A university robotics laboratory studies driverless craft for city canals. It needs a quarter-scale autonomous surface boat on which to try out ideas in a test pool and on quiet canals. The boat docks against quays and other boats, so it must drive ahead, astern and sideways, and turn on the spot.

Two people lower it over a quay, where it may tilt by 45°, and set it down on bare ground without a stand. It meets rain, sun and fresh water, and is stored in frost. Students open it daily, by hand and with the lidar in place. Its drives hit debris, so a damaged one must come off with hand tools. One end needs upright faces for small trial fittings.

The laboratory supplies two units:
- a lidar, 103 mm across, 72 mm tall, 0.83 kg, held by a 1/4-20 thread between two 4 mm pin holes 88.9 mm apart
- a fanless computer, 119 x 113 x 47 mm, with VESA 75 holes, which gives off 25 W through its base.

The maker is the laboratory's own model workshop. Its largest print area is 250 x 210 mm, and there is no money for moulds.

| Target or limit | Value |
|---|---|
| Boats a year | 5 |
| Length x width | at most 1,000 x 500 mm |
| Height, standing ashore | at most 630 mm |
| Mass, ready to run | at most 14 kg |
| Water needed to float and drive | at most 150 mm |
| Push ahead, astern and to each side | at least 30 N |
| Running time at slow cruise, 55 W mean draw | 3 h |
| Supply, to suit the chargers | 11.1 V |
| Middle of lidar window above water | at least 380 mm |
| Thrust off after commands are lost | within 1 s |
| Push on an end fitting | 10 N |
| Parts for one boat, without lidar and computer | at most €3,000 |

**Design reasoning**

**What the quay and the canal ask**

The parts add up to about 13.4 kg. Set down carelessly, the boat lands on one corner or one drive with at least 2 x 13.4 x 9.81 = 263 N, since a load let go all at once counts double. Whether duct, seat and wall bear that isn't shown, and must be worked out before release. Over the quay, the mast's posts are not safe to hold, as they are only clamped. So each end has a webbing handle, screwed through deck and rim. It lies folded flat under the hatch's way out, opens about 50 mm high for a hand, and must still be tested, level and at the 45° tilt, with 2 x 14 x 9.81 = 275 N for the heaviest boat allowed. Three hours at 55 W take 165 Wh. The computer's 25 W must leave a closed hull. These cases settle most of what follows.

**Pushing in every direction**

1. *Four fixed thrusters in a plus.* Two stern thrusters with a rudder cannot push sideways. Four thrusters at 45° on the corners would push harder, but they need seats on rounded corners and all four run for every move. In a plus, the side pair drives ahead and astern, the end pair drives sideways, and differences turn the boat. I estimate 21 N ahead and 18 N astern for each. That gives 42 N ahead, 36 N astern and 39 N sideways, since one end thruster always runs astern.

2. *Thrusters in the walls, not under the keel.* The tub should draw about 58 mm: 753 x 307 mm at mid-draft gives 13.4 litres, and the drives displace nearly as much as the recesses and rounded edges take away. A thruster under the flat bottom would add 57 + 48.5 mm and need 164 mm of water. Outside upright walls, 836 x 390 mm, they would make the boat 1,047 x 601 mm. So the walls lean by 36° and each thruster sits in a recess, 19 mm deep at the sides and 24 mm at the ends. The ducts reach 55 mm below the bottom, so the boat needs about 113 mm. They stay inside the deck's outline, and the boat stands on them ashore.

3. *Direct drive, flooded.* A 76 mm propeller of 44 mm pitch at 4,200 rpm moves water at no more than 3.1 m/s. Through 33 cm² that caps the thrust at 31 N, so 21 N is a fair estimate. It takes about 0.2 N m; the motor gives 0.2 N m rated and 0.28 N m peak, so no reducer is drawn. That leaves nothing over, so the torque must be measured, and the pitch cut if it is higher. Torque goes from magnet ring through cap to propeller, not through the 4 mm shaft. Ahead, the cap's boss presses on a plain bush with 21 N / 34 mm² = 0.6 MPa. Water lubricates the bushes, so there is no shaft seal to wear. Stator and bushes sit on one turned 316 tube, so the 0.4 mm air gap does not depend on a print. Three screws free motor and propeller while the duct stays on the hull.

**A hull larger than the printer**

4. *Sixteen sections under one skin.* A laminated hull from a female mould would be lighter work per boat, but five boats a year cannot pay for pattern and mould. I print the tub in PETG sections, the longest 248 x 124 mm and the broadest 210 x 164 mm, which fit the 250 x 210 mm print area, with 2.4 mm walls. Dovetails and epoxy join them. Twelve straps back the wall seams, with blind pilot holes that leave 3.2 mm of the 11 mm strap closed. Glass cloth in epoxy, 0.5 mm thick, is then laid over the tub, which is its own tool.

**Opening it under a mast**

5. *Deck and hatch.* Both are 5 mm polycarbonate; acrylic could crack under a knock in frost. The 722 x 270 mm opening passes the whole 620 x 196 mm electrics tray. A hinged hatch would strike the router's aerials, which end about 135 mm above it. So the hatch lifts off, held by twelve dogs with wing nuts. It stands 3 mm above the deck on 5 mm foam, which squeezes the foam by up to 40% at a dog. Six pins under the hatch centre it.

6. *Four posts astride the hatch.* A single pole in the middle would pierce the hatch. Two rows of posts leave 409 mm clear for the 314 mm hatch, which is lifted 40 mm and drawn out endways. The middle of the lidar's window stands 387 mm above the deck, about 424 mm above water. Posts from 256 to 360 mm would meet both height limits; at 300 mm they share a saw stop with the base rails. Slotted 15 mm aluminium profile needs no welding, and the posts need no holes. The lidar turns on its own motor and bearings.

7. *End fittings.* Two triangular brackets stand on short slotted rails at one end, each between two blocks that stop it turning. The middle of that end is left to the handle.

**Heat out, water out**

8. *A cooling block in the floor.* A fan would need openings that let in spray. Computer, carrier, tray and an 80 x 144 mm aluminium block are screwed together with thermal paste. The block stands on the unbroken skin. I estimate 3 W/K to the water, or 10 K for 29 W. Sun through the clear hatch comes on top: its heat must still be worked out, and the hatch made white if the battery would get too warm.

**Energy and stopping**

9. *Lithium polymer, 11.1 V and 22 Ah.* It holds 244 Wh in 1.35 kg. With a fifth kept back to spare the cells, 16 Ah would last only 2.6 h. Lead at 35 Wh/kg, half of it usable, would weigh 9.4 kg and bring the boat to about 21 kg.

10. *One relay for all thrusters.* Four motors draw 4 x 16.1 = 64 A at peak torque, behind an 80 A fuse. The stop button on the mast carries the relay coil's current, so it works whatever the controller does. Once its firmware is written, the controller also drops the relay after 0.5 s without commands, and a watchdog resets it if it hangs.

11. *Cables.* Each motor cable makes a drip loop and enters a gland high on the wall. Mast leads come through split deck glands that pass their plugs. The inertial unit stands in a far corner of the tray, since its compass must keep away from the heavy leads.

**Making five a year**

- Wall sections: filament, on their flange, in 0.15 mm layers so that the leaning wall is smooth round its screw holes. Floor sections: flat, ribs up.
- Duct, motor base, cones, bracket, propellers: PA12 powder, which needs no supports and no mould.
- Bearing tube, rotor cap, shaft: turned 316. Hatch knob and pins: turned plastic.
- Deck and hatch: routed, since a laser would char polycarbonate.
- Tray, carrier and plates: laser-cut sheet metal. Splash cover: laser-cut acrylic. Two circuit boards: etched and fitted with their components. Cooling block: sawn and drilled bar. Mast: sawn profile.
- Seals and seam tapes: laser-cut.
- End brackets: resin prints.
- Straps, dogs, hangers, cable hooks, stop blocks, cradle, plug holder, receiver case: filament.
- Bought: motors, bushes, collars, speed controllers, battery, relay, fuses, converters, sensors, router, glands, handles, fasteners, fireproof charging box.

**Assembly and service**

1. Key and glue the sections, bed the cooling block, and draw the walls onto their straps with screws wet with epoxy.
2. Lay the skin and tapes; melt in the thruster inserts; fit the glands.
3. Bed the deck with its studs and gasket; slide on the rails, lay the handles in place and screw down.
4. Screw the ducts into their recesses. Build each motor on the bench, slide it in and drive three screws.
5. Lower the finished tray through the opening, connect it, and fit cover and hatch.
6. Lower the posts over the nuts of their corner plates, then fit the mast head and end brackets.
7. Test for leaks, the stop and thrust directions; pull each handle with 275 N; calibrate the compass.

A cell that fails on charge could set the plastic hull alight, so the battery is never charged in the boat. It is lifted out and charged ashore in a fireproof box, which comes with the boat, at the cost of undoing cover and straps.

**Check against the brief**

| Target | Verdict |
|---|---|
| Five a year | not shown: no piece needs a mould, but the workshop's hours for five boats must be added up |
| 1,000 x 500 mm | met: 906 x 450 mm |
| Height 630 mm | met: 570 mm |
| 14 kg | to be tested; estimate 13.4 kg |
| 150 mm of water | to be tested; estimate 113 mm |
| 30 N each way | to be tested; estimate 36 N at the weakest, astern |
| 3 h at 55 W | to be tested; with a fifth kept back, estimate 22 x 11.1 x 0.8 / 55 = 3.6 h when new, and 3 h once age has taken 15% |
| 11.1 V | met: 3 cells x 3.7 V = 11.1 V |
| Lidar 380 mm above water | to be tested; estimate 424 mm |
| Thrust off within 1 s | missed so far: the model doesn't have the controller's firmware, which must still be written to drop the relay after 0.5 s without commands, and then tested |
| 10 N on an end fitting | to be tested; 10 x 82 / 7.5 = 109 N in its one screw |
| €3,000 | not costed, so all parts must be priced before release; served by the tub as its own tool, powder prints and one mast profile |

Weak spots that stay open:
- The motor glands' holes begin only about 3 mm above the expected waterline, so they must seal in a leak test under water.
- The ducts have about 16 mm of water over them and may draw air in waves; if thrust then falls below 30 N, the thrusters must sit lower.
- The gasket must stay extra-soft: a harder foam would bow the hatch between dogs.
- Twelve wing nuts are slow, and every charge needs the hatch and the splash cover off; the laboratory must still be asked whether that suits daily use.
- To take a motor right away, its cable must be freed inside the hull and drawn out through its gland.

design.py (build123d, millimetres) builds the pieces and their assembly, and ends with product, the parts list, where each made piece names the folder of its shop programs. Its other words: bodies: what moves as one, the first standing still; joins: how the copies of a body hold; joints: a tree, each at 0 in the pose drawn; after: joints that move first; holds_by: the pair that keeps a setting, or hand, or load; loose: taken away before the rest moves; cables: drawn only; order: each copy with the way it comes from, and how far; show: about six seconds of the product at work; yearly: how many are made in a year; spec: the ratings, loads, sizes and flows of such a product; drives: what moves each axis; tolerances: datums, sizes and fits that matter, by piece. Part 1 of 3:

FILE: design.py
"""Quarter-scale autonomous surface boat: a printed tub under a deck ring and a clear hatch, four ducted thrusters and a lidar mast."""

import functools
import math

from build123d import *


ON_BASE = (Align.CENTER, Align.CENTER, Align.MIN)
UNDER_TOP = (Align.CENTER, Align.CENTER, Align.MAX)
BOTH = (-1, 1)
M3_CLEAR, M4_CLEAR = 3.4, 4.5
M3_SINK, M4_SINK = 6.72, 8.96  # heads of ISO 10642
TAPPING_D, TAPPING_PILOT, TAPPING_HEAD = 2.9, 2.3, 5.5
M3_INSERT, M4_INSERT = (4, 6), (5.6, 10)  # hole and length of the heat-set inserts
M4_PILOT = 3.3
NUT_H = 2.4  # ISO 4032 M3
LEAD_IN = 0.4

# Deck
DECK_Z = 150  # its top; the boat stands on its four ducts
DECK_L, DECK_W, DECK_R, DECK_T = 900, 450, 45, 5
OPENING_L, OPENING_W, OPENING_R = 722, 270, 60
SEAL_T = 1
ROW_X, ROW_Y, ROW_PITCH = 438, 212, 50  # the rows of screws round the rim
SIDE_ROW = [k * ROW_PITCH for k in range(-8, 9) if abs(k) > 1]
END_ROW = [(k + 0.5) * ROW_PITCH for k in range(-4, 4)]
DECK_SCREWS = [*[(x, -ROW_Y) for x in (-400, -350, -300, -200, 300, 350, 400)], *[(x, ROW_Y) for x in SIDE_ROW[-5:]]]
HANDLE_W, HANDLE_PITCH, HANDLE_END, HANDLE_FOLD, WEBBING_T = 20, 3 * ROW_PITCH, 9, 30, 2  # unfolded, 210 from screw to screw, which lets a hand in
HANDLE_SCREWS = [(sx * ROW_X, sy * HANDLE_PITCH / 2) for sx in BOTH for sy in BOTH]
SPARE_STUDS = [(ROW_X, END_ROW[0]), (ROW_X, END_ROW[6])]
SPARE_HOLE = (ROW_X, END_ROW[7])
M4_WASHER, M3_WASHER, WASHER_T = (4.3, 16), (3.2, 14), 0.8  # bore and outside, NF E 25-513 series LL
LARGE_WASHER, LARGE_WASHER_T = (4.3, 12), 1  # ISO 7093 M4
ENTRY_Y, ENTRY_D, MAST_CABLE_D = 173, 20, 5  # split glands M20 x 1.5, whose holes pass an RJ45 plug
ENTRY_HOLE, ENTRY_SEAL, ENTRY_H, ENTRY_L = ENTRY_D + 0.5, (ENTRY_D, 25, 1.2), 5.5, 12.5
ENTRIES = [(-134, -ENTRY_Y), (74, -ENTRY_Y), (162, ENTRY_Y), (132, ENTRY_Y), (72, ENTRY_Y)]
VENT_AT, VENT_HOLE, VENT = (0, -ENTRY_Y), 8, (19, 0.4)  # evens out the pressure in the hull

# Hull
RIM_L, RIM_W, RIM_R, RIM_T = 894, 444, 42, 3
RIM_Z = DECK_Z - DECK_T - SEAL_T - RIM_T  # underside of the flange
RIM_SLOT = (7, 5)  # along the hull; takes up what five glued sections stray from the deck's holes
TUB_L, TUB_W = 836, 390  # at the flange
KEEL_Z = DECK_Z - 95
FLARE = 36  # lean of all four walls
BILGE_R = 35
SKIN_T, WALL_T = 0.5, 2.4  # three plies of glass cloth on the printed wall
SKIN_LAP = 5  # onto the flange
SKIN_PLAY = 0.1  # resin round the heads that stand in the skin
INSIDE = SKIN_T + WALL_T
FLOOR_Z = KEEL_Z + INSIDE
SEAM_X = (124, 320)
SEAM_Y, PANEL_L = 105, 150  # seams of the floor
RIB_H, CROSS_RIB_H, CROSS_RIB_W = 7, 6.5, 8
FLOOR_H = WALL_T + RIB_H
KEY_L, KEY_NECK, KEY_W, KEY_GAP = 7, 8, 12, 0.2  # dovetails that key the sections to each other
KEY_Y, KEY_IN = 50, 13  # across the floor, and in from the flange's edge
STRAP_W, STRAP_L, STRAP_T, STRAP_R, STRAP_PILOT_L = 24, 44, 11, 4, 7.8
STRAP_DOWN, STRAP_PITCH = 63, (13, 33)  # measured down the wall from the flange
SEAM_TAPE, SEAM_TAPE_DOWN = (STRAP_W, 84, 0.3), 44
GLAND_DOWN, GLAND_D, GLAND_L = 22, 16, 25  # M16 x 1.5
GLAND_HOLE = GLAND_D + 0.5
GLAND_SEAL, GLAND_GAP = (GLAND_D, 20, 1.2), 1  # the flat seal is squeezed by a sixth
RECESS_L, RECESS_UP, RECESS_DOWN, RECESS_R, RECESS_FLANK, RECESS_BLEND = 138, 23, 70, 18, 16, 10
SIDE_RECESS, END_RECESS = 19, 24  # depth
BOSS_D, BOSS_H, BACKING_T = 12, 14, 5  # behind the thruster's seat
SEAT_HEAD_D, SEAT_THREAD = 7, 8  # of the seat's closed inserts

# Hatch
HATCH_L, HATCH_W, HATCH_R, HATCH_T = 766, 314, 70, 5
GASKET_L, GASKET_W, GASKET_R, GASKET_T = 762, 310, 80, 5
HATCH_Z = DECK_Z + 3  # squeezes the gasket by up to 40% at a dog, and by half as much between two
HATCH_TOP = HATCH_Z + HATCH_T
DOG_PITCH, DOG_END_Y, DOG_OFF = 209, 82, 12  # the studs stand so far off the hatch that it passes the wing nuts at any angle
DOG_SIDE_Y, DOG_END_X = HATCH_W / 2 + DOG_OFF, HATCH_L / 2 + DOG_OFF
DOG_W, DOG_H, DOG_REACH, TOE_H, TOE_R = 12, 14, 21, 6, 5
RAMP_W, RAMP_H = 4, 2.5  # round the sole, higher than the hatch stands on its unsqueezed gasket
SPACER_L = HATCH_TOP - DECK_Z - LARGE_WASHER_T
DOGS = [  # stud, the way the toe points when shut, and the way it stands
    *[((k * DOG_PITCH, -DOG_SIDE_Y), 90, way) for k, way in ((-1.5, 65), (-0.5, 185), (0.5, 115), (1.5, -35))],
    *[((DOG_END_X, s * DOG_END_Y), 180, way) for s, way in ((-1, 95), (1, 135))],
    *[((k * DOG_PITCH, DOG_SIDE_Y), 270, way) for k, way in ((1.5, 255), (0.5, 230), (-0.5, 270), (-1.5, 215))],
    *[((-DOG_END_X, s * DOG_END_Y), 0, way) for s, way in ((1, -85), (-1, -50))],
]
WING_TURNS = (-25, 10, 30)  # from the edge of the hatch
HATCH_LIFT = 40
GUIDE_HOLE, GUIDE_DEPTH, GUIDE_L, GUIDE_TIP_D, GUIDE_TAPER_L = 8, 3, 10, 5, 3  # clear pins in blind holes under the hatch
GUIDE_D = GUIDE_HOLE - 0.1  # room for the adhesive
GUIDE_X, GUIDE_PLAY = 290, 1.5  # inside the deck's opening, so the hatch strays 2 mm at most of the 5 that a flat sole reaches onto it
GUIDE_IN = GUIDE_PLAY + GUIDE_D / 2
GUIDES = [*[(sx * GUIDE_X, sy * (OPENING_W / 2 - GUIDE_IN)) for sx in BOTH for sy in BOTH], *[(s * (OPENING_L / 2 - GUIDE_IN), 0) for s in BOTH]]
KNOB_X, KNOB_FOOT_D, KNOB_FOOT_T, KNOB_NECK_D, KNOB_D, KNOB_H, KNOB_HEAD_H, KNOB_THREAD = -187, 32, 2, 9, 12, 12, 5, 9.3
KNOB_EDGE, KNOB_PILOT, KNOB_PILOT_L = 2, M4_PILOT, KNOB_THREAD + 1.2
GROUND_PLATE, GROUND_PLATE_T, GROUND_PLATE_AT = 100, 5, (-10, 7)
TAPE_STRIP, TAPE_STRIP_AT, TAPE_PATCH, TAPE_PATCH_AT, TAPE_PATCH_TURN = (13, 80, 1), (-43, 9), (24, 18, 1), (31, 33), 35

# Thruster: z along the shaft toward the nose, x toward the hull, zero under the middle of the pad
DUCT_R, DUCT_REAR_R, THROAT_R = 48.5, 46, 39
DUCT_FRONT, DUCT_STEP, DUCT_REAR = 27, (13, 7), -17.5
THROAT = (14, -6)
PAD_X, PAD_SIZE, PAD_PITCH = 49, 28, 19  # four M3 on a 19 mm square
FOOT_R, FOOT_W, FOOT_Z, ARM_SCREW_Z, ARM_SCREW_R = 43.5, 8, 14, 21, 48.2
ARM_SCREW_HEAD, ARM_SCREW_L = 5.6, 13
HUB_R, HUB_WALL = 20, 2.5
BASE_Z, WEB_Z = (21, 35), (26.5, 29.5)
TUBE_D, TUBE_HEAD_D, TUBE_END, TUBE_BOSS_D, TUBE_GAP = 10.5, 12, 8, 14, 0.2
BUSH_BORE, BUSH_SEAT, BUSH_L, BUSH_FLANGE_D, BUSH_FLANGE_T = 4.05, 5.5, 4, 9.5, 0.75
BUSH_D = BUSH_SEAT + 0.06  # sold oversize for an H7 seat
SHAFT_D, SHAFT_L, END_PLAY = 4, 40, 0.15
JOURNAL_D, SHAFT_SEAT_D = SHAFT_D - 0.02, SHAFT_D + 0.03  # runs in the bushes; is pressed into the cap
SHAFT_HEAD_D, SHAFT_HEAD_H, SHAFT_SEAT_L, GROOVE_D, GROOVE_W, CENTRE_D = 6, 1.5, 4.5, 3.5, 3.4, 1.6
STATOR_BORE, STATOR_D, STATOR_Z = 9, 24.6, (9, 20)
STATOR_SEAT_D = STATOR_BORE - 0.03  # room for the adhesive
RING_D, RING_BORE, MAGNET_T, RING_Z = 32, 29.2, 1.9, (4, 20)
CAP_Z, CAP_T, CAP_BOSS_D, CAP_SCREW_R = 2, 4, 8, 9.5
CAP_SPIGOT_D, CAP_MOUTH = RING_BORE - 0.05, 0.3  # room for the adhesive
CAP_TOP = TUBE_END - BUSH_FLANGE_T - END_PLAY
COLLAR_D, COLLAR_L = 10, 5
COLLAR_Z = BASE_Z[1] + BUSH_FLANGE_T + END_PLAY
SET_SCREW_Z = COLLAR_Z + COLLAR_L / 2
PROP_D, PROP_PITCH, PROP_REAR, BLADE_Z = 76, 44, -1, 9  # about 21 N for 0.2 N m at 4,200 rpm
BLADE_ROWS = [(17.5, 17, 2.8), (25, 19, 2.4), (32, 19, 2), (39, 16, 1.6)]  # radius, chord, thickness
NOSE_TIP, NOSE_SCREW_Y, NOSE_SCREW_Z = 60, 14, 41.5
TAIL_FRONT, TAIL_TIP, VANE_T, VANE_R, VANE_Z = -2, -40, 2.4, 42.5, (-3, -7, -15)
MOTOR_CABLE_D, MOTOR_CABLE_X = 6, 10.5
BRACKET_L, BRACKET_W, BRACKET_T, BRACKET_TIP_T, BRACKET_HOLES = 132, 40, 8, 5, 114
BRACKET_SCREW_Z = 5.2
AXIS_OFF = PAD_X + BRACKET_T  # from the floor of the recess to the shaft
NOSE_TURN = {"near": 0, "right": 180, "far": 180, "left": 180}  # noses to +x, -y, +x and +y
BLADE_TURN = {"near": 20, "right": -47, "far": 20, "left": -67}

# Mast
BEAM = 15  # slotted profile for M3 nuts
SLOT_W, SLOT_LIP, NUT_WAY_W, NUT_WAY_DEPTH, SLOT_DEPTH, CORE_D, CORNER_HOLE_D = 3.2, 1.2, 5.7, 3.8, 5, 2.5, 2
RAIL_L, POST_L, CROSSBAR_L, SEAT_L = 300, 300, 450, 138
RAIL_SCREW_X = 2 * ROW_PITCH
MAST_X, POST_PITCH, SEAT_Y = 7.5, 75, 21
POST_X = [MAST_X + s * POST_PITCH / 2 for s in BOTH]
HEAD_Z = DECK_Z + BEAM + POST_L  # underside of the crossbars
CORNER_T = 1.5
CORNER_HOLES = [(BEAM, 0), (2 * BEAM, 0), (0, BEAM), (0, 2 * BEAM)]
LIDAR_PLATE_L, LIDAR_PLATE_W, LIDAR_PLATE_T = 98, 57, 3
LIDAR_Z = HEAD_Z + 2 * BEAM + LIDAR_PLATE_T
LIDAR_D, WINDOW_D, LIDAR_H, WINDOW_Z = 103.3, 101.5, 71.7, (20, 58)
LIDAR_PINS, LIDAR_PIN_D, LIDAR_THREAD = 88.9, 4, 6.35  # the lidar's own face: 1/4-20 between two pins
LIDAR_CABLE_Z = 10
LIDAR_FLOOR, SPINDLE_D, LIDAR_SPINDLE_TOP = 9, 12, 64
ROUTER, ROUTER_AT = (190, 100, 28), (31, 100)
ROUTER_LID, ROUTER_BODY_L, SOCKET_X, POWER_JACK_X, PORT_Z = 10, 162, 47, 65, 15
PORT_X = (27, 0, -16, -32)  # clear of the hangers
HANGER_W, HANGER_T, HANGER_PLAY = 8, 4, 0.5
AERIAL_X, AERIAL_L, AERIAL_LEAN = (-44, 113), 166, 6
INTERFACE, INTERFACE_Y = (96, 66, 28), -102
MODEM, MODEM_AT, WHIP_L = (34, 56, 16), (2, 85), 156
BEACON_AT, USB_PLUG_AT, USB_PLUG_LEAN = (-52, 100), (-68, -50, HEAD_Z), 33
HOOK_L, HOOK_W, HOOK_T, HOOK_Y = 24, 12, 5.5, -160
STOP_Z, STOP_PLATE_H, STOP_D, STOP_L, STOP_HEAD_D, STOP_H = HEAD_Z - 29, 36, 16, 22, 30, 20  # between the far posts
STOP_HOLES = (POST_PITCH, STOP_PLATE_H - 12)

# Fittings on the left end
SHORT_RAIL_L, SHORT_RAIL_Y, LONG_RAIL_L, LONG_RAIL_Y = 80, -140, 110, 140  # the handle lies between them
END_RAIL_SCREWS = [END_ROW[k] for k in (0, 1, 6, 7)]
GUSSET, GUSSET_W, GUSSET_T, GUSSET_X, GUSSET_Y = 86, 35, 7, -456, 150
BLOCK, BLOCK_SEAT = 10, 6

# Inside
TRAY_L, TRAY_W, TRAY_T, TRAY_Z, TRAY_SCREW_Y = 620, 196, 2, 68, 90
TRAY_TOP = TRAY_Z + TRAY_T
TRAY_SLOT, TRAY_BOSS_D, CLINCH_HOLE = (7, 4), 11, 4.2
STRIP_L, STRIP_GRIP, STRIP_WALL = 36, 4, 1  # rubber channel on the tray's edge
STRIPS = [(50, -TRAY_W / 2), (200, -TRAY_W / 2), (50, TRAY_W / 2)]  # where the near, right and far motor cables cross it
PANEL_X = [(k - 1.5) * PANEL_L for k in range(4)]
COVER_L, COVER_W, COVER_T, PILLAR_H, PILLAR_X, PILLAR_Y = 404, 196, 2, 60, 192, 88
COVER_Z = TRAY_TOP + PILLAR_H
CASE, CASE_AT, CASE_WALL, CASE_SCREWS = (46, 56, 18), (172, -8), 1.6, 42
CASE_NOTCH = (16, 11)
BATTERY, BELT_Y, BELT_W, BELT_T = (76, 180, 47), 50, 20, 1.2
CRADLE_PLAY, CRADLE_WALL, CRADLE_FLOOR, CRADLE_H, CRADLE_EAR = 0.3, 3.5, 2, 8, (47, -22)
PLUG, PLUG_FLANGE, PLUG_HOLES, PLUG_AT, PLUG_H = (21, 21, 10), (2.5, 41, 14), 32, (243, 74), 26  # each half of the XT90
PLUG_NOSE = (10, 18.5, 7.5)
HOLDER, HOLDER_T, HOLDER_FOOT, HOLDER_SCREW_X = (24, 44, 35), 8, 6, 16
COMPUTER, COMPUTER_X, VESA = (119, 113, 47), -120, 75
CARRIER, CARRIER_SCREW_X, CARRIER_SCREW_Y = (96, 146), COMPUTER_X - 38, 67
COOLER, COOLER_X, COOLER_GAP, COOLER_RIM, COOLER_Z = (80, 144), -96, 0.3, 7, KEEL_Z + SKIN_T
COOLER_T = TRAY_Z - COOLER_Z
COOLER_SCREW_X, COOLER_CLEAR, COOLER_THREAD, COOLER_PILOT_L = (-125, -82), 5, 8, 9.2
VESA_CLEAR, RELIEF_DEPTH = 10, 1  # round the heads of the computer's screws
ADAPTER, ADAPTER_AT = (36, 16, 8), (-128, 84)
CLIP_X, CLIP_Y, CLIP_Z, CLIP_BORE, CLIP_WALL, CLIP_W = (-66, -172), 105, 80, 16, 1.2, 8
SOCKET_PITCH, SOCKET_Z, SOCKET_DEPTH = 22, 14, 2
CONVERTER, INERTIAL, FUSE, LOGIC_FUSE, SWITCH, RELAY = (40, 56, 22), (36, 36, 11), (28, 22, 24), (14, 26, 22), (46, 46, 26), (28, 28, 26)
EAR_T, BOOT_D, BOOT_L, BOOT_Z = 3, 13, 10, 14
UNITS = {  # place on the tray, and the distance of its two screws along y
    "Computer converter": ((-228, -44), 68), "Sensor converter": ((-228, 44), 68),
    "Inertial unit": ((-284, 68), 46),  # its compass needs this corner, away from the battery's and the thrusters' leads
    "Main fuse": ((236, 30), 34), "Main switch": ((250, -20), 58), "Thruster relay": ((262, -72), 40), "Logic fuse": ((295, 20), 38),
}
XT90_PITCH = 10.9
BATTERY_VOLTS, RATED_AMPS, RATED_TORQUE, PEAK_TORQUE = 11.1, 11.5, 0.2, 0.28
PEAK_AMPS = RATED_AMPS * PEAK_TORQUE / RATED_TORQUE
ESC = (17, 35, 8)
ESC_AT = [(57, -52), (206, -54), (57, 74), (-272, -40)]  # near, right, far, left
BOARD_T, STANDOFF_L, BOARD_HOLE, BOARD_EDGE = 1.6, 8, 3.2, 4.5
BOARD_Z = TRAY_Z + STANDOFF_L
POWER_BOARD, POWER_BOARD_AT = (104, 64), (128, -48)
POWER_OUTLETS = [(-43, 12), (43, -12), (43, 12), (-43, -12)]
CONTROLLER, CONTROLLER_AT = (90, 66), (136, 42)
CONTROLLER_PLUGS = {
    "supply": (38, 12), "stop": (38, -2), "relay": (38, -14), "computer converter": (20, 26), "sensor converter": (6, 26),
    "computer": (-40, 8), "radio": (-40, -10), **{f"pulse {k + 1}": (-26 + 12 * k, -28) for k in range(4)},
}


# ---------------------------------------------------------------- places on the hull

SIN, COS, TAN = (f(math.radians(FLARE)) for f in (math.sin, math.cos, math.tan))
WALLS = {"near": (0, TUB_W / 2, SIDE_RECESS), "right": (90, TUB_L / 2, END_RECESS), "far": (180, TUB_W / 2, SIDE_RECESS), "left": (270, TUB_L / 2, END_RECESS)}


def on_wall(wall, along=0, down=0, out=0):
    """A place on the outside of a wall: x along it, y up it, z out of it."""
    turn, half, _ = WALLS[wall]
    return Rot(0, 0, turn) * Pos(along, -half, RIM_Z) * Rot(90 + FLARE, 0, 0) * Pos(0, -down, out)


def on_recess(wall):
    """The middle of a thruster's seat, so far down that its duct meets the floor."""
    depth = WALLS[wall][2]
    return on_wall(wall, 0, (RIM_Z - DUCT_R - (AXIS_OFF - depth) * SIN) / COS, -depth)


def grid(x_pitch, y_pitch):
    return [(sx * x_pitch / 2, sy * y_pitch / 2) for sx in BOTH for sy in BOTH]


STRAPS = [on_wall(wall, s * seam, STRAP_DOWN) for wall in WALLS for seam in (SEAM_X if wall in ("near", "far") else [SEAM_Y]) for s in BOTH]
SPLICE_SCREWS = [strap * Pos(x, y) for strap in STRAPS for x, y in grid(*STRAP_PITCH)]
GLANDS = [on_wall(wall, 0, GLAND_DOWN) for wall in WALLS]
SEAT_SCREWS = [on_recess(wall) * Pos(s * BRACKET_HOLES / 2, 0) for wall in WALLS for s in BOTH]
RIM_HOLES = [*[(x, s * ROW_Y) for x in SIDE_ROW for s in BOTH], *[(s * ROW_X, y) for y in END_ROW for s in BOTH]]
RAIL_SCREWS = [*grid(2 * RAIL_SCREW_X, 2 * ROW_Y), *[(-ROW_X, y) for y in END_RAIL_SCREWS]]


def floor_key(x, y, turn):
    """The place and the height of a dovetail in the floor, which points that way."""
    return Pos(x, y, KEEL_Z + SKIN_T) * Rot(0, 0, turn), FLOOR_H


def rim_key(x, y, turn):
    return Pos(x, y, RIM_Z) * Rot(0, 0, turn), RIM_T


# ---------------------------------------------------------------- hull

def flared_block(length, width, height, lean):
    """A block that widens upward from z = 0."""
    spread = height * math.tan(lean)
    with BuildPart() as block:
        Wedge(length, height, width, -spread, -spread, length + spread, width + spread, rotation=(90, 0, 0), align=(Align.CENTER, Align.MIN, Align.CENTER))
    return block.part


def recess(wall, inset):
    """The hollow that a thruster sits in; it runs out through the bilge."""
    depth = WALLS[wall][2]
    flank = math.atan2(RECESS_FLANK, depth)
    grow = 2 * inset * math.tan(flank / 2)
    with BuildPart() as hollow:
        add(flared_block(RECESS_L + grow, RECESS_UP + RECESS_DOWN + grow, 2 * depth, flank))
        fillet([edge for edge in hollow.edges() if abs(edge.tangent_at(0).Z) > 0.1], RECESS_R + inset)
    return on_recess(wall) * Pos(0, (RECESS_UP - RECESS_DOWN) / 2, -inset) * hollow.part


@functools.cache
def tub(inset):
    """The solid form of the hull, inset from the outside of its skin. It rises past the flange."""
    narrow = 2 * ((RIM_Z - KEEL_Z - inset) * TAN + inset / COS)
    with BuildPart() as form:
        with Locations((0, 0, KEEL_Z + inset)):
            add(flared_block(TUB_L - narrow, TUB_W - narrow, DECK_Z, math.radians(FLARE)))
        fillet(form.edges() - form.edges().group_by(Axis.Z)[-1], BILGE_R - inset)
        plain = form.part.shell()
        for wall in WALLS:
            hollow = recess(wall, inset)
            add(hollow, mode=Mode.SUBTRACT)
            mouth = [edge for edge in form.edges() if hollow.shell().distance_to(edge @ 0.5) < 0.001 and plain.distance_to(edge @ 0.5) < 0.001]
            fillet(mouth, RECESS_BLEND - inset)
    return form.part


@functools.cache
def printed_shell():
    """All sixteen printed sections as one: wall, flange, the ribs round the floor, and the pads and bosses behind the thrusters."""
    with BuildPart() as shell:
        add(tub(SKIN_T))
        split(bisect_by=Plane.XY.offset(RIM_Z + RIM_T), keep=Keep.BOTTOM)
        with BuildSketch(Plane.XY.offset(RIM_Z)):
            RectangleRounded(RIM_L, RIM_W, RIM_R)
        extrude(amount=RIM_T)
        add(tub(INSIDE), mode=Mode.SUBTRACT)
        with BuildSketch(Plane.XY.offset(FLOOR_Z)):
            Rectangle(4 * PANEL_L + 2 * WALL_T, 2 * SEAM_Y + 2 * WALL_T)
            Rectangle(4 * PANEL_L - 2 * WALL_T, 2 * SEAM_Y - 2 * WALL_T, mode=Mode.SUBTRACT)
        extrude(amount=RIB_H)
        with Locations(*[on_recess(wall) * Pos(0, 0, -SKIN_T - WALL_T / 2) for wall in WALLS]):
            Box(BRACKET_HOLES + BOSS_D + 2 * WALL_T, BRACKET_W, WALL_T / 2 + BACKING_T, align=UNDER_TOP)
        with Locations(*[seat * Pos(0, 0, -SKIN_T) for seat in SEAT_SCREWS]):
            Cylinder(BOSS_D / 2, BOSS_H, align=UNDER_TOP)
            Cylinder(M4_INSERT[0] / 2, M4_INSERT[1] + 1, align=UNDER_TOP, mode=Mode.SUBTRACT)  # blind, so the hull stays tight
        with BuildSketch(Plane.XY.offset(RIM_Z)), Locations(*RIM_HOLES):
            SlotOverall(*RIM_SLOT)
        extrude(amount=RIM_T, mode=Mode.SUBTRACT)
        with Locations(*SPLICE_SCREWS):
            Cylinder(M3_CLEAR / 2, 4 * INSIDE, mode=Mode.SUBTRACT)
        with Locations(*GLANDS):
            Cylinder(GLAND_HOLE / 2, 4 * INSIDE, mode=Mode.SUBTRACT)
    return shell.part


def dovetail(height, gap=0):
    """A key that reaches along x from a seam, with a lead-in at both ends; with a gap for the epoxy, its socket."""
    neck, head = KEY_NECK / 2 + gap, KEY_W / 2 + gap
    with BuildPart() as key:
        with BuildSketch():
            Polygon((0, -neck), (KEY_L + gap, -head), (KEY_L + gap, head), (0, neck), align=None)
        extrude(amount=height)
        if not gap:
            chamfer([edge for edge in key.edges() - key.edges().filter_by(Axis.Z) if edge.center().X > 0.1], LEAD_IN)
    return key.part


def keyed(section, keys, sockets):
    """A section with its dovetails. They go together from above and hold the tub in shape while the epoxy cures."""
    with BuildPart() as piece:
        add(section)
        for place, height in sockets:
            with Locations(place):
                Box(KEY_L + WALL_T, KEY_W + 2 * WALL_T, height, align=(Align.MIN, Align.CENTER, Align.MIN))
                add(dovetail(height, KEY_GAP), mode=Mode.SUBTRACT)
        for place, height in keys:
            add(place * dovetail(height))
    return piece.part


def hull_section(x0, x1, y0, y1, keys=(), sockets=()):
    with BuildPart() as section:
        add(printed_shell())
        with Locations((x0, y0)):
            Box(x1 - x0, y1 - y0, DECK_Z, align=Align.MIN, mode=Mode.INTERSECT)
    return keyed(section.part, keys, sockets)


SIDE_KEY_Y, END_KEY_X = KEY_IN - RIM_W / 2, RIM_L / 2 - KEY_IN


def make_side_section():
    return hull_section(-SEAM_X[0], SEAM_X[0], -DECK_W / 2, -SEAM_Y, keys=[floor_key(x, -SEAM_Y, 90) for x in PANEL_X[1:3]],
                        sockets=[rim_key(-SEAM_X[0], SIDE_KEY_Y, 0), rim_key(SEAM_X[0], SIDE_KEY_Y, 180)])


def make_right_quarter_section():
    return hull_section(SEAM_X[0], SEAM_X[1], -DECK_W / 2, -SEAM_Y, keys=[floor_key(PANEL_X[3], -SEAM_Y, 90), rim_key(SEAM_X[0], SIDE_KEY_Y, 180)],
                        sockets=[rim_key(SEAM_X[1], SIDE_KEY_Y, 180)])


def make_left_quarter_section():
    return mirror(make_right_quarter_section(), Plane.YZ)


def make_right_corner_section():
    return hull_section(SEAM_X[1], DECK_L / 2, -DECK_W / 2, -SEAM_Y, keys=[rim_key(SEAM_X[1], SIDE_KEY_Y, 180), rim_key(END_KEY_X, -SEAM_Y, 90)])


def make_left_corner_section():
    return mirror(make_right_corner_section(), Plane.YZ)


def make_end_section():
    return hull_section(2 * PANEL_L, DECK_L / 2, -SEAM_Y, SEAM_Y, keys=[floor_key(2 * PANEL_L, -KEY_Y, 180)],
                        sockets=[floor_key(2 * PANEL_L, KEY_Y, 0), *[rim_key(END_KEY_X, s * SEAM_Y, -s * 90) for s in BOTH]])


def floor_panel():
    with BuildPart() as floor:
        with Locations((0, 0, KEEL_Z + SKIN_T)):
            Box(PANEL_L, 2 * SEAM_Y, FLOOR_H, align=ON_BASE)
        with Locations((0, 0, FLOOR_Z)):
            Box(PANEL_L - 2 * WALL_T, 2 * SEAM_Y - 2 * WALL_T, RIB_H, align=ON_BASE, mode=Mode.SUBTRACT)
            Box(CROSS_RIB_W, 2 * SEAM_Y, CROSS_RIB_H, align=ON_BASE)
            Box(PANEL_L, WALL_T, CROSS_RIB_H, align=ON_BASE)
            with GridLocations(0, 2 * TRAY_SCREW_Y, 1, 2):
                Cylinder(TRAY_BOSS_D / 2, TRAY_Z - FLOOR_Z, align=ON_BASE)
        with Locations((0, 0, TRAY_Z)), GridLocations(0, 2 * TRAY_SCREW_Y, 1, 2):
            Hole(M3_INSERT[0] / 2, M3_INSERT[1] + 2)
    return floor.part


PANEL_KEYS = [floor_key(s * PANEL_L / 2, s * KEY_Y, 90 - s * 90) for s in BOTH]
PANEL_SOCKETS = [key for s in BOTH for key in (floor_key(s * PANEL_L / 2, -s * KEY_Y, 90 + s * 90), floor_key(0, s * SEAM_Y, -s * 90))]


def make_floor_section():
    return keyed(floor_panel(), PANEL_KEYS, PANEL_SOCKETS)


def make_cooled_floor_section():
    """The panel under the computer, with a rimmed window. The cooling block is pushed into one corner of it, and sealant fills the rest."""
    window = [size + 2 * COOLER_GAP for size in COOLER]
    with BuildPart() as floor:
        add(floor_panel())
        with Locations((COOLER_X - PANEL_X[1] + COOLER_GAP, COOLER_GAP, COOLER_Z)):
            Box(window[0] + 2 * COOLER_RIM, window[1] + 2 * COOLER_RIM, FLOOR_H, align=ON_BASE)
            Box(*window, FLOOR_H, align=ON_BASE, mode=Mode.SUBTRACT)
    return keyed(floor.part, PANEL_KEYS, PANEL_SOCKETS)


def make_hull_skin():
    """Glass cloth in epoxy, laid wet over the glued and screwed sections. Its resin seals the heads of the splice screws, which show through it."""
    with BuildPart() as skin:
        add(tub(0))
        split(bisect_by=Plane.XY.offset(RIM_Z), keep=Keep.BOTTOM)
        with Locations((0, 0, RIM_Z)):
            Box(TUB_L + 2 * SKIN_LAP, TUB_W + 2 * SKIN_LAP, SKIN_T, align=UNDER_TOP)
        add(tub(SKIN_T), mode=Mode.SUBTRACT)
        with Locations(*SPLICE_SCREWS):
            Cylinder((TAPPING_HEAD + SKIN_PLAY) / 2, 2 * INSIDE, mode=Mode.SUBTRACT)
        with Locations(*GLANDS):
            Cylinder(GLAND_HOLE / 2, 2 * INSIDE, mode=Mode.SUBTRACT)
        with Locations(*SEAT_SCREWS):
            Cylinder((SEAT_HEAD_D + SKIN_PLAY) / 2, 2 * INSIDE, mode=Mode.SUBTRACT)
    return skin.part


def make_seam_tape():
    """One more ply over a wall's seam, from the flange to the bilge; the middle of its four screws is its zero."""
    with BuildPart() as tape:
        with BuildSketch():
            with Locations((0, STRAP_DOWN - SEAM_TAPE_DOWN)):
                Rectangle(*SEAM_TAPE[:2])
            with Locations(*grid(*STRAP_PITCH)):
                Circle((TAPPING_HEAD + SKIN_PLAY) / 2, mode=Mode.SUBTRACT)
        extrude(amount=SEAM_TAPE[2])
    return tape.part


def make_splice_strap():
    with BuildPart() as strap:
        with BuildSketch():
            RectangleRounded(STRAP_W, STRAP_L, STRAP_R)
        extrude(amount=STRAP_T)
        with Locations(*grid(*STRAP_PITCH)):  # blind, since they lie under water
            Cylinder(TAPPING_PILOT / 2, STRAP_PILOT_L, align=ON_BASE, mode=Mode.SUBTRACT)
    return strap.part


# ---------------------------------------------------------------- deck and hatch

def make_deck_seal():
    """Bonded on both faces, so it seals without being squeezed."""
    with BuildPart() as seal:
        with BuildSketch():
            RectangleRounded(DECK_L, DECK_W, DECK_R)
            RectangleRounded(TUB_L, TUB_W, BILGE_R, mode=Mode.SUBTRACT)
            with Locations(*DECK_SCREWS, *HANDLE_SCREWS, *RAIL_SCREWS, *SPARE_STUDS, SPARE_HOLE):
                Circle(M4_CLEAR / 2, mode=Mode.SUBTRACT)
        extrude(amount=SEAL_T)
    return seal.part


def make_deck():
    with BuildPart() as deck:
        with BuildSketch():
            RectangleRounded(DECK_L, DECK_W, DECK_R)
            RectangleRounded(OPENING_L, OPENING_W, OPENING_R, mode=Mode.SUBTRACT)
            with Locations(*DECK_SCREWS, *HANDLE_SCREWS, *RAIL_SCREWS, SPARE_HOLE, *[at for at, _, _ in DOGS]):
                Circle(M4_CLEAR / 2, mode=Mode.SUBTRACT)
            with Locations(*SPARE_STUDS):
                Circle(3 / 2, mode=Mode.SUBTRACT)  # tapped M3
            with Locations(*ENTRIES):
                Circle(ENTRY_HOLE / 2, mode=Mode.SUBTRACT)
            with Locations(VENT_AT):
                Circle(VENT_HOLE / 2, mode=Mode.SUBTRACT)
        extrude(amount=DECK_T)
    return deck.part


def make_hatch_gasket():
    """Extra-soft closed-cell EPDM, ASTM D1056 2A0, about 8 kPa at a third: a harder foam would bow the hatch. Each dog bears about 30 N."""
    with BuildPart() as gasket:
        with BuildSketch():
            RectangleRounded(GASKET_L, GASKET_W, GASKET_R)
            RectangleRounded(OPENING_L, OPENING_W, OPENING_R, mode=Mode.SUBTRACT)
        extrude(amount=GASKET_T)
    return gasket.part


def make_hatch():
    with BuildPart() as hatch:
        with BuildSketch():
            RectangleRounded(HATCH_L, HATCH_W, HATCH_R)
            with Locations((KNOB_X, 0)):
                Circle(M4_CLEAR / 2, mode=Mode.SUBTRACT)
        extrude(amount=HATCH_T)
        with Locations(*GUIDES):
            Cylinder(GUIDE_HOLE / 2, GUIDE_DEPTH, align=ON_BASE, mode=Mode.SUBTRACT)  # blind, so the hatch stays tight
    return hatch.part


def make_hatch_pin():
    """Locates the hatch in the deck's opening before the gasket is squeezed. z = 0 is the underside of the hatch."""
    with BuildPart() as pin:
        with BuildSketch(Plane.XZ):
            Polygon((0, -GUIDE_DEPTH), (GUIDE_D / 2, -GUIDE_DEPTH), (GUIDE_D / 2, GUIDE_L - GUIDE_TAPER_L), (GUIDE_TIP_D / 2, GUIDE_L), (0, GUIDE_L), align=None)
        revolve(axis=Axis.Z)
        chamfer(pin.edges().group_by(Axis.Z)[0], LEAD_IN)
    return pin.part


def make_hatch_dog():
    """A boot that swivels on its stud; the toe, along x, rides up onto the hatch on the ramp round its sole."""
    heel = DOG_W / 2
    with BuildPart() as dog:
        for z, inset in ((0, RAMP_W), (RAMP_H, 0)):
            with BuildSketch(Plane.XY.offset(z)), Locations(((DOG_REACH - heel) / 2, 0)):
                RectangleRounded(DOG_REACH + heel - 2 * inset, DOG_W - 2 * inset, TOE_R - inset)
        loft(ruled=True)
        extrude(dog.faces().sort_by(Axis.Z)[-1], DOG_H - RAMP_H)
        Cylinder(heel - 1, RAMP_H, align=ON_BASE)  # stands on the spacer nut
        with BuildSketch(Plane.XZ):
            with BuildLine():
                instep = RadiusArc((heel - 1, DOG_H), (DOG_REACH, TOE_H), -20)
                Polyline(instep @ 1, (DOG_REACH, DOG_H), instep @ 0)
            make_face()
        extrude(amount=DOG_W, both=True, mode=Mode.SUBTRACT)
        Hole(M4_CLEAR / 2)
    return dog.part


def make_hatch_knob():
    neck, head = KNOB_NECK_D / 2, KNOB_D / 2
    with BuildPart() as knob:
        with BuildSketch(Plane.XZ) as half:
            Polygon((0, 0), (KNOB_FOOT_D / 2, 0), (KNOB_FOOT_D / 2, KNOB_FOOT_T), (neck, KNOB_FOOT_T), (neck, KNOB_H - KNOB_HEAD_H),
                    (head, KNOB_H - KNOB_HEAD_H), (head, KNOB_H), (0, KNOB_H), align=None)
            fillet(half.vertices().group_by(Axis.Y)[-1].sort_by(Axis.X)[-1], KNOB_EDGE)
        revolve(axis=Axis.Z)
        Cylinder(4 / 2, KNOB_THREAD, align=ON_BASE, mode=Mode.SUBTRACT)  # tapped M4
        Cylinder(KNOB_PILOT / 2, KNOB_PILOT_L, align=ON_BASE, mode=Mode.SUBTRACT)
    return knob.part


def make_ground_plate():
    """A seat for an outside antenna; none is fitted."""
    with BuildPart() as plate:
        with BuildSketch():
            RectangleRounded(GROUND_PLATE, GROUND_PLATE, 2)
        extrude(amount=GROUND_PLATE_T)
    return plate.part


def make_tape(size):
    """Hook-and-loop tape for that antenna."""
    with BuildPart() as tape:
        Box(*size, align=ON_BASE)
    return tape.part


def make_handle():
    """Webbing with doubled ends, drawn with its slack folded flat. z = 0 lies on the deck."""
    with BuildPart() as handle:
        Box(HANDLE_W, HANDLE_PITCH + 2 * HANDLE_END, WEBBING_T, align=ON_BASE)
        with Locations((0, 0, WEBBING_T)):
            Box(HANDLE_W, HANDLE_FOLD, 2 * WEBBING_T, align=ON_BASE)
        with Locations((0, 0, WEBBING_T)), GridLocations(0, HANDLE_PITCH, 1, 2):
            Box(HANDLE_W, 2 * HANDLE_END, WEBBING_T, align=ON_BASE)
        with GridLocations(0, HANDLE_PITCH, 1, 2):
            Hole(M4_CLEAR / 2)
    return handle.part


# ---------------------------------------------------------------- thruster

ARMS = [Rot(0, 0, 90 * k) for k in range(4)]
VANES = [Rot(0, 0, 45) * arm for arm in ARMS]
# The foot under the bracket has no screw, so that three screws free the motor and its propeller while the duct stays on the hull
ARM_SCREWS = [arm * Pos(ARM_SCREW_R, 0, ARM_SCREW_Z) * Rot(0, 90, 0) for arm in ARMS[1:]]
PAD_HOLES = [Pos(PAD_X, y, z) * Rot(0, 90, 0) for y, z in grid(PAD_PITCH, PAD_PITCH)]


def make_duct():
    with BuildPart() as duct:
        with BuildSketch(Plane.XZ):
            with BuildLine():
                throat = Line((THROAT_R, THROAT[1]), (THROAT_R, THROAT[0]))
                mouth = TangentArc(throat @ 1, (DUCT_R - 2.5, DUCT_FRONT), tangent=(0, 1))
                lip = RadiusArc(mouth @ 1, (DUCT_R, DUCT_FRONT - 2.5), 2.5)
                band = Line(lip @ 1, (DUCT_R, DUCT_STEP[0]))
                step = Spline(band @ 1, (DUCT_REAR_R, DUCT_STEP[1]), tangents=((0, -1), (0, -1)))
                barrel = Line(step @ 1, (DUCT_REAR_R, DUCT_REAR + 2))
                heel = RadiusArc(barrel @ 1, (DUCT_REAR_R - 2, DUCT_REAR), 2)
                TangentArc(throat @ 0, heel @ 1, tangent=(0, -1))
            make_face()
        revolve(axis=Axis.Z)
        with BuildSketch(Plane.YZ.offset(PAD_X)):
            RectangleRounded(PAD_SIZE, PAD_SIZE, 5)
            with Locations((0, ARM_SCREW_Z - 5)):
                SlotCenterToCenter(8, 11, rotation=90)
        extrude(amount=FOOT_R - PAD_X)
        with Locations(*PAD_HOLES):
            Cylinder(M3_INSERT[0] / 2, M3_INSERT[1] + 1, align=UNDER_TOP, mode=Mode.SUBTRACT)
        with Locations(*[arm * Pos(FOOT_R, 0, FOOT_Z) for arm in ARMS]):  # recesses for the feet of the base
            Box(FOOT_R - HUB_R, FOOT_W + 0.4, DUCT_FRONT, align=(Align.MAX, Align.CENTER, Align.MIN), mode=Mode.SUBTRACT)
        with Locations(*[vane * Pos(VANE_R + 0.2, 0, VANE_Z[0]) for vane in VANES]):  # slots for the vanes of the tail cone
            Box(VANE_R - HUB_R, VANE_T + 0.3, -DUCT_REAR, align=(Align.MAX, Align.CENTER, Align.MAX), mode=Mode.SUBTRACT)
        with Locations(*ARM_SCREWS):
            sink = (ARM_SCREW_HEAD - M3_CLEAR) / 2
            Cylinder(ARM_SCREW_HEAD / 2, 2, align=ON_BASE, mode=Mode.SUBTRACT)
            Cone(M3_CLEAR / 2, ARM_SCREW_HEAD / 2, sink, align=UNDER_TOP, mode=Mode.SUBTRACT)
            Cylinder(M3_CLEAR / 2, ARM_SCREW_R - THROAT_R, align=UNDER_TOP, mode=Mode.SUBTRACT)
    return duct.part


def base_arm():
    with BuildPart() as arm:
        for radius, middle, chord, thick in ((HUB_R - 2, sum(BASE_Z) / 2, 13.5, 5), (FOOT_R - 2, ARM_SCREW_Z - 0.5, 9.5, 6.5)):
            with BuildSketch(Plane.YZ.offset(radius)), Locations((0, middle)):
                Ellipse(chord / 2, thick / 2, rotation=90)
        loft()
        with Locations((FOOT_R, 0, FOOT_Z)):
            Box(3.5, FOOT_W, DUCT_FRONT - FOOT_Z - 1.5, align=(Align.MAX, Align.CENTER, Align.MIN))
    return arm.part


def make_motor_base():
    """The hub on its four arms; the bearing tube is bonded into its boss."""
    with BuildPart() as base:
        with Locations((0, 0, BASE_Z[0])):
            Cylinder(HUB_R, BASE_Z[1] - BASE_Z[0], align=ON_BASE)
        add([arm * base_arm() for arm in ARMS])
        with Locations((0, 0, WEB_Z[0])):
            Cylinder(HUB_R - HUB_WALL, HUB_R, align=UNDER_TOP, mode=Mode.SUBTRACT)
        with Locations((0, 0, WEB_Z[1])):
            Cylinder(HUB_R - HUB_WALL, HUB_R, align=ON_BASE, mode=Mode.SUBTRACT)
        with Locations((0, 0, BASE_Z[1])), GridLocations(0, 2 * NOSE_SCREW_Y, 1, 2):
            Cylinder(4, BASE_Z[1] - WEB_Z[1], align=UNDER_TOP)
            Hole(TAPPING_PILOT / 2)
        with Locations((0, 0, WEB_Z[1])):
            Cylinder(TUBE_BOSS_D / 2, WEB_Z[1] - BASE_Z[0], align=UNDER_TOP)
        Hole(TUBE_D / 2 + TUBE_GAP)
        with Locations((MOTOR_CABLE_X, 0, WEB_Z[0])):
            Cylinder(MOTOR_CABLE_D / 2 + 0.4, WEB_Z[1] - WEB_Z[0], align=ON_BASE, mode=Mode.SUBTRACT)
        with Locations(*ARM_SCREWS):
            Cylinder(TAPPING_PILOT / 2, ARM_SCREW_L + 1, align=UNDER_TOP, mode=Mode.SUBTRACT)
    return base.part


def make_bearing_tube():
    """Carries the stator and both bushes on faces of one chucking, so that the motor's air gap of 0.4 owes nothing to the print."""
    with BuildPart() as tube:
        with Locations((0, 0, BASE_Z[1])):
            Cylinder(STATOR_SEAT_D / 2, BASE_Z[1] - TUBE_END, align=UNDER_TOP)
            chamfer(tube.edges().group_by(Axis.Z)[0], LEAD_IN)
            Cylinder(TUBE_D / 2, BASE_Z[1] - STATOR_Z[1], align=UNDER_TOP)
            Cylinder(TUBE_HEAD_D / 2, BASE_Z[1] - WEB_Z[1], align=UNDER_TOP)
            Hole(BUSH_SEAT / 2)
        chamfer(tube.edges().filter_by(GeomType.CIRCLE).filter_by(lambda e: abs(e.radius - BUSH_SEAT / 2) < 0.1), CAP_MOUTH)
    return tube.part


def cone_body(radius, start, shoulder, tip, slope):
    """A round body from z = start, straight to the shoulder, and from there curved to its tip, where it has that slope."""
    way = math.copysign(1, tip - start)
    with BuildPart() as body:
        with BuildSketch(Plane.XZ):
            with BuildLine():
                Polyline((0, tip), (0, start), (radius, start), (radius, shoulder))
                Spline((radius, shoulder), (0, tip), tangents=((0, way), (-1, way * slope)))
            make_face()
        revolve(axis=Axis.Z)
    return body.part


def make_nose_cone():
    rim, room = BASE_Z[1], HUB_R - HUB_WALL
    outside = cone_body(HUB_R, rim, rim + 3, NOSE_TIP, 0.4)
    with BuildPart() as nose:
        add(outside)
        add(cone_body(room - 2, rim - 1, rim + 3, NOSE_TIP - 3.5, 0.4), mode=Mode.SUBTRACT)
        with Locations((0, 0, rim)), GridLocations(0, 2 * NOSE_SCREW_Y, 1, 2):
            Cylinder(4.8, NOSE_TIP - rim, align=ON_BASE)
        add(outside, mode=Mode.INTERSECT)
        with BuildSketch(Plane.XY.offset(rim)):  # the pilot, which the bosses of the base clock
            Circle(room - 0.2)
            Circle(room - 2, mode=Mode.SUBTRACT)
            with GridLocations(0, 2 * NOSE_SCREW_Y, 1, 2):
                Rectangle(9, 9, mode=Mode.SUBTRACT)
        extrude(amount=-1.5)
        with Locations((0, 0, NOSE_SCREW_Z)), GridLocations(0, 2 * NOSE_SCREW_Y, 1, 2):
            Cylinder(3.1, NOSE_TIP, align=ON_BASE, mode=Mode.SUBTRACT)
            Hole(M3_CLEAR / 2)
        with BuildSketch(Plane.YZ), Locations((0, rim)):  # the cable's notch
            SlotCenterToCenter(19, MOTOR_CABLE_D + 1.5, rotation=90)
        extrude(amount=HUB_R, mode=Mode.SUBTRACT)
    return nose.part


def make_tail_cone():
    with BuildPart() as tail:
        add(cone_body(HUB_R, TAIL_FRONT, TAIL_FRONT - 8, TAIL_TIP, 1.25))
        for vane in VANES:
            with BuildSketch(Plane(vane * Plane.XZ.location)):
                Polygon((HUB_R - 3, VANE_Z[2]), (VANE_R, VANE_Z[2]), (VANE_R, VANE_Z[0]), (THROAT_R, VANE_Z[0]), (THROAT_R - 4, VANE_Z[1]), (HUB_R - 3, VANE_Z[1]), align=None)
            extrude(amount=VANE_T / 2, both=True)
        add(cone_body(HUB_R - HUB_WALL, TAIL_FRONT + 1, TAIL_FRONT - 8, TAIL_TIP + 4.5, 1.25), mode=Mode.SUBTRACT)
    return tail.part


def propeller_blade():
    """Sections of one pitch, trimmed to the propeller's circle."""
    with BuildPart() as blade:
        for radius, chord, thick in BLADE_ROWS:
            with BuildSketch(Plane.YZ.offset(radius)), Locations((0, BLADE_Z)):
                SlotOverall(chord, thick, rotation=math.degrees(math.atan(PROP_PITCH / (2 * math.pi * radius))))
        loft()
        Cylinder(PROP_D / 2, PROP_D, mode=Mode.INTERSECT)
    return blade.part


def make_right_propeller():
    with BuildPart() as propeller:
        with Locations((0, 0, PROP_REAR)):
            Cylinder(HUB_R, RING_Z[1] - PROP_REAR, align=ON_BASE)
        add([Rot(0, 0, 120 * k) * propeller_blade() for k in range(3)])
        with Locations((0, 0, CAP_Z)):  # the hub slides over the rotor
            Cylinder(RING_D / 2 + 0.2, RING_Z[1], align=ON_BASE, mode=Mode.SUBTRACT)
            Cylinder(SHAFT_HEAD_D / 2 + 0.3, SHAFT_HEAD_H + 0.3, align=UNDER_TOP, mode=Mode.SUBTRACT)
        chamfer(propeller.edges().group_by(Axis.Z)[-1].sort_by(SortBy.RADIUS)[0], 2 * LEAD_IN)
        with GridLocations(0, 2 * CAP_SCREW_R, 1, 2):
            Cylinder(M3_CLEAR / 2, 4 * CAP_Z, mode=Mode.SUBTRACT)
    return propeller.part


def make_left_propeller():
    return mirror(make_right_propeller(), Plane.XZ)


def make_rotor_cap():
    """Joins the magnet ring to the shaft, and carries the propeller."""
    with BuildPart() as cap:
        with Locations((0, 0, CAP_Z)):
            Cylinder(RING_D / 2, RING_Z[0] - CAP_Z, align=ON_BASE)
            Cylinder(CAP_SPIGOT_D / 2, CAP_T, align=ON_BASE)
        chamfer(cap.edges().group_by(Axis.Z)[-1], LEAD_IN)
        with Locations((0, 0, CAP_Z)):
            Cylinder(CAP_BOSS_D / 2, CAP_TOP - CAP_Z, align=ON_BASE)
        Hole(SHAFT_D / 2)
        chamfer(cap.edges().group_by(Axis.Z)[-1].sort_by(SortBy.RADIUS)[0], CAP_MOUTH)
        with GridLocations(0, 2 * CAP_SCREW_R, 1, 2):
            Hole(3 / 2)  # tapped M3
    return cap.part

def make_rotor_shaft():
    """Its head is shut in between cap and propeller, and takes the thrust astern; the collar's set screw sits in the groove."""
    with BuildPart() as shaft:
        with Locations((0, 0, CAP_Z)):
            Cylinder(JOURNAL_D / 2, SHAFT_L, align=ON_BASE)
            chamfer(shaft.edges().group_by(Axis.Z)[-1], LEAD_IN)
            Cylinder(SHAFT_SEAT_D / 2, SHAFT_SEAT_L, align=ON_BASE)
            Cylinder(SHAFT_HEAD_D / 2, SHAFT_HEAD_H, align=UNDER_TOP)
        with BuildSketch(Plane.XY.offset(SET_SCREW_Z)):
            Circle(SHAFT_D)
            Circle(GROOVE_D / 2, mode=Mode.SUBTRACT)
        extrude(amount=GROOVE_W / 2, both=True, mode=Mode.SUBTRACT)
        with Locations((0, 0, CAP_Z + SHAFT_L)):
            Cone(0, CENTRE_D / 2, CENTRE_D / 2, align=UNDER_TOP, mode=Mode.SUBTRACT)
    return shaft.part


def make_thruster_bracket():
    """z = 0 lies on the hull."""
    end = BRACKET_L / 2
    with BuildPart() as bracket:
        with BuildSketch():
            with BuildLine():
                for s in BOTH:
                    ThreePointArc((6 - end, s * 9), (0, s * BRACKET_W / 2), (end - 6, s * 9))
                    ThreePointArc((s * (end - 6), -9), (s * end, 0), (s * (end - 6), 9))
            make_face()
        extrude(amount=BRACKET_T)
        for s in BOTH:  # crowned toward both tips
            with BuildSketch(Plane.XZ):
                with BuildLine():
                    crown = TangentArc((s * DUCT_FRONT, BRACKET_T), (s * end, BRACKET_TIP_T), tangent=(s, 0))
                    Polyline(crown @ 1, (s * end, BRACKET_T + 1), (s * DUCT_FRONT, BRACKET_T + 1), crown @ 0)
                make_face()
            extrude(amount=BRACKET_W, both=True, mode=Mode.SUBTRACT)
        with Locations(Rot(180, 0, 0)), Locations(*grid(PAD_PITCH, PAD_PITCH)):
            CounterSinkHole(M3_CLEAR / 2, M3_SINK / 2, counter_sink_angle=90)
        with Locations((0, 0, BRACKET_SCREW_Z)), GridLocations(BRACKET_HOLES, 0, 2, 1):
            CounterSinkHole(M4_CLEAR / 2, M4_SINK / 2, counter_sink_angle=90)
    return bracket.part


def make_stator():
    """Nine wound teeth under a sealing coat."""
    height = STATOR_Z[1] - STATOR_Z[0]
    with BuildPart() as stator:
        with BuildSketch(Plane.XY.offset(STATOR_Z[0] + 1)):
            Circle(STATOR_D / 2)
            with PolarLocations(STATOR_D / 2, 9, 20):
                Rectangle(9, 1.4, mode=Mode.SUBTRACT)
        extrude(amount=height - 2)
        with BuildSketch(Plane.XY.offset(STATOR_Z[0])):
            Circle(STATOR_BORE / 2 + 2)
            with PolarLocations(8.5, 9):
                RectangleRounded(5.5, 4, 1)
        extrude(amount=height)
        Hole(STATOR_BORE / 2)
    return stator.part


def make_magnet_ring():
    with BuildPart() as ring:
        with Locations((0, 0, RING_Z[0])):
            Cylinder(RING_D / 2, RING_Z[1] - RING_Z[0], align=ON_BASE)
        Hole(RING_BORE / 2)
        with BuildSketch(Plane.XY.offset(STATOR_Z[0] + 0.5)):
            Circle(RING_BORE / 2)
            Circle(RING_BORE / 2 - MAGNET_T, mode=Mode.SUBTRACT)
            with PolarLocations(RING_BORE / 2, 12):
                Rectangle(3 * MAGNET_T, 1.2, mode=Mode.SUBTRACT)
        extrude(amount=STATOR_Z[1] - STATOR_Z[0] - 1)
    return ring.part


def make_bush():
    """z = 0 is the face under its flange."""
    with BuildPart() as bush:
        Cylinder(BUSH_FLANGE_D / 2, BUSH_FLANGE_T, align=ON_BASE)
        Cylinder(BUSH_D / 2, BUSH_L - BUSH_FLANGE_T, align=UNDER_TOP)
        Hole(BUSH_BORE / 2)
    return bush.part


def make_collar():
    with BuildPart() as collar:
        Cylinder(COLLAR_D / 2, COLLAR_L, align=ON_BASE)
        Hole(SHAFT_D / 2 + 0.015)
        with Locations(Pos(0, 0, COLLAR_L / 2) * Rot(0, 90, 0)):
            Cylinder(3 / 2, COLLAR_D, align=ON_BASE, mode=Mode.SUBTRACT)
    return collar.part


# ---------------------------------------------------------------- mast and end fittings

def beam_section():
    """The slotted profile: each slot takes an ISO 4032 M3 nut."""
    half, slot, way = BEAM / 2, SLOT_W / 2, NUT_WAY_W / 2
    side = [(0, slot), (-SLOT_LIP, slot), (-SLOT_LIP, way), (-NUT_WAY_DEPTH, way), (-SLOT_DEPTH, slot)]
    with BuildSketch() as section:
        RectangleRounded(BEAM, BEAM, 0.6)
        with PolarLocations(half, 4):
            Polygon(*side, *[(x, -y) for x, y in side[::-1]], align=None, mode=Mode.SUBTRACT)
        Circle(CORE_D / 2, mode=Mode.SUBTRACT)
        with GridLocations(10.4, 10.4, 2, 2):
            Circle(CORNER_HOLE_D / 2, mode=Mode.SUBTRACT)
    return section.sketch


def make_beam(length, holes=()):
    """A length of the profile along x, with upright holes."""
    with BuildPart() as beam:
        with BuildSketch(Plane.YZ):
            add(beam_section())
        extrude(amount=length / 2, both=True)
        for x in holes:
            with Locations((x, 0)):
                Hole(SLOT_W / 2)
    return beam.part


def hanger_holes(size):
    """Across a hanger, on both sides of a unit of that size."""
    return [s * (size[1] + HANGER_W + 2 * HANGER_PLAY) / 2 for s in BOTH]


HANGER_Y = [middle + y for middle, size in ((ROUTER_AT[1], ROUTER), (INTERFACE_Y, INTERFACE)) for y in hanger_holes(size)]
CROSSBAR_HOLES = [s * y for y in HANGER_Y for s in BOTH]  # mirrored, so that it fits either way round
SEAT_HOLES = (-POST_PITCH / 2, POST_PITCH / 2)


def make_base_rail():
    return make_beam(RAIL_L)


def make_post():
    return make_beam(POST_L)


def make_crossbar():
    return make_beam(CROSSBAR_L, CROSSBAR_HOLES)


def make_seat_rail():
    return make_beam(SEAT_L, SEAT_HOLES)


def make_short_end_rail():
    return make_beam(SHORT_RAIL_L)


def make_long_end_rail():
    return make_beam(LONG_RAIL_L)


def make_corner_plate():
    with BuildPart() as plate:
        with BuildSketch() as outline:
            with Locations((BEAM, 0)):
                Rectangle(3 * BEAM - 0.2, BEAM - 0.2)
            with Locations((0, BEAM)):
                Rectangle(BEAM - 0.2, 3 * BEAM - 0.2)
            fillet(outline.vertices(), 1)
            with Locations((0, 0), *CORNER_HOLES):
                Circle(M3_CLEAR / 2, mode=Mode.SUBTRACT)
        extrude(amount=CORNER_T)
    return plate.part


def make_lidar_plate():
    with BuildPart() as plate:
        with BuildSketch():
            RectangleRounded(LIDAR_PLATE_L, LIDAR_PLATE_W, 6)
        extrude(amount=LIDAR_PLATE_T)
        Hole(6.6 / 2)
        with GridLocations(LIDAR_PINS, 0, 2, 1):
            Hole(LIDAR_PIN_D / 2)
        with Locations((0, 0, LIDAR_PLATE_T)), Locations(*grid(POST_PITCH, 2 * SEAT_Y)):
            CounterSinkHole(M3_CLEAR / 2, M3_SINK / 2, counter_sink_angle=90)
    return plate.part


def make_cable_hook():
    """z = 0 lies on the crossbar; spare cable hangs over the finger."""
    with BuildPart() as hook:
        with BuildSketch(Plane.XZ) as side:
            Polygon((-6, 0), (12, 0), (15, HOOK_L), (7, HOOK_L), (5, HOOK_T), (-6, HOOK_T), align=None)
            fillet(side.vertices().group_by(Axis.Y)[-1], 2.5)
        extrude(amount=HOOK_W / 2, both=True)
        Hole(M3_CLEAR / 2)
    return hook.part


def hanger(size):
    """A stirrup that holds a unit up against a crossbar, whose underside is z = 0."""
    holes = hanger_holes(size)
    with BuildPart() as stirrup:
        with BuildSketch(Plane.YZ) as side:
            Rectangle(holes[1] - holes[0] + HANGER_W, size[2] + HANGER_T, align=(Align.CENTER, Align.MAX))
            fillet(side.vertices().group_by(Axis.Y)[0], HANGER_T)
            Rectangle(size[1] + 2 * HANGER_PLAY, size[2], align=(Align.CENTER, Align.MAX), mode=Mode.SUBTRACT)
        extrude(amount=HANGER_W / 2, both=True)
        with Locations(*[(0, y) for y in holes]):
            Hole(M3_INSERT[0] / 2, M3_INSERT[1] + 2)
    return stirrup.part


def make_router_hanger():
    return hanger(ROUTER)


def make_box_hanger():
    return hanger(INTERFACE)


def make_stop_plate():
    with BuildPart() as plate:
        with BuildSketch():
            RectangleRounded(POST_PITCH + BEAM - 1, STOP_PLATE_H, 2)
            Circle(STOP_D / 2 + 0.15, mode=Mode.SUBTRACT)  # for a 16 mm panel button
            with Locations(*grid(*STOP_HOLES)):
                Circle(M3_CLEAR / 2, mode=Mode.SUBTRACT)
        extrude(amount=CORNER_T)
    return plate.part


def make_end_bracket():
    """A triangular frame; the slots in its slope let a driver reach the base."""
    slope = GUSSET - GUSSET_T * (1 + math.sqrt(2))
    with BuildPart() as bracket:
        with BuildSketch(Plane.XZ) as side:
            Polygon((0, 0), (GUSSET + 3, 0), (0, GUSSET + 3), align=None)
            Rectangle(GUSSET - 4, GUSSET - 4, align=Align.MIN, mode=Mode.INTERSECT)
            fillet(side.vertices(), 2)
            Polygon((GUSSET_T, GUSSET_T), (slope + 3, GUSSET_T), (GUSSET_T, slope + 3), align=None, mode=Mode.SUBTRACT)
        extrude(amount=GUSSET_W / 2, both=True)
        with BuildSketch(Plane.XY.offset(GUSSET_T)), Locations((23, 0), (59, 0)):
            SlotOverall(24, 10)
        extrude(amount=GUSSET, mode=Mode.SUBTRACT)
        with Locations((-ROW_X - GUSSET_X, 0)):
            Cylinder(M3_CLEAR / 2, GUSSET_T, align=ON_BASE, mode=Mode.SUBTRACT)
    return bracket.part


def make_stop_block():
    with BuildPart() as block:
        Box(BLOCK, BLOCK, BLOCK, align=ON_BASE)
        chamfer(block.edges().filter_by(Axis.Z), 0.6)
        with Locations((0, 0, BLOCK)):
            CounterBoreHole(M3_CLEAR / 2, 3.1, BLOCK - BLOCK_SEAT)
    return block.part
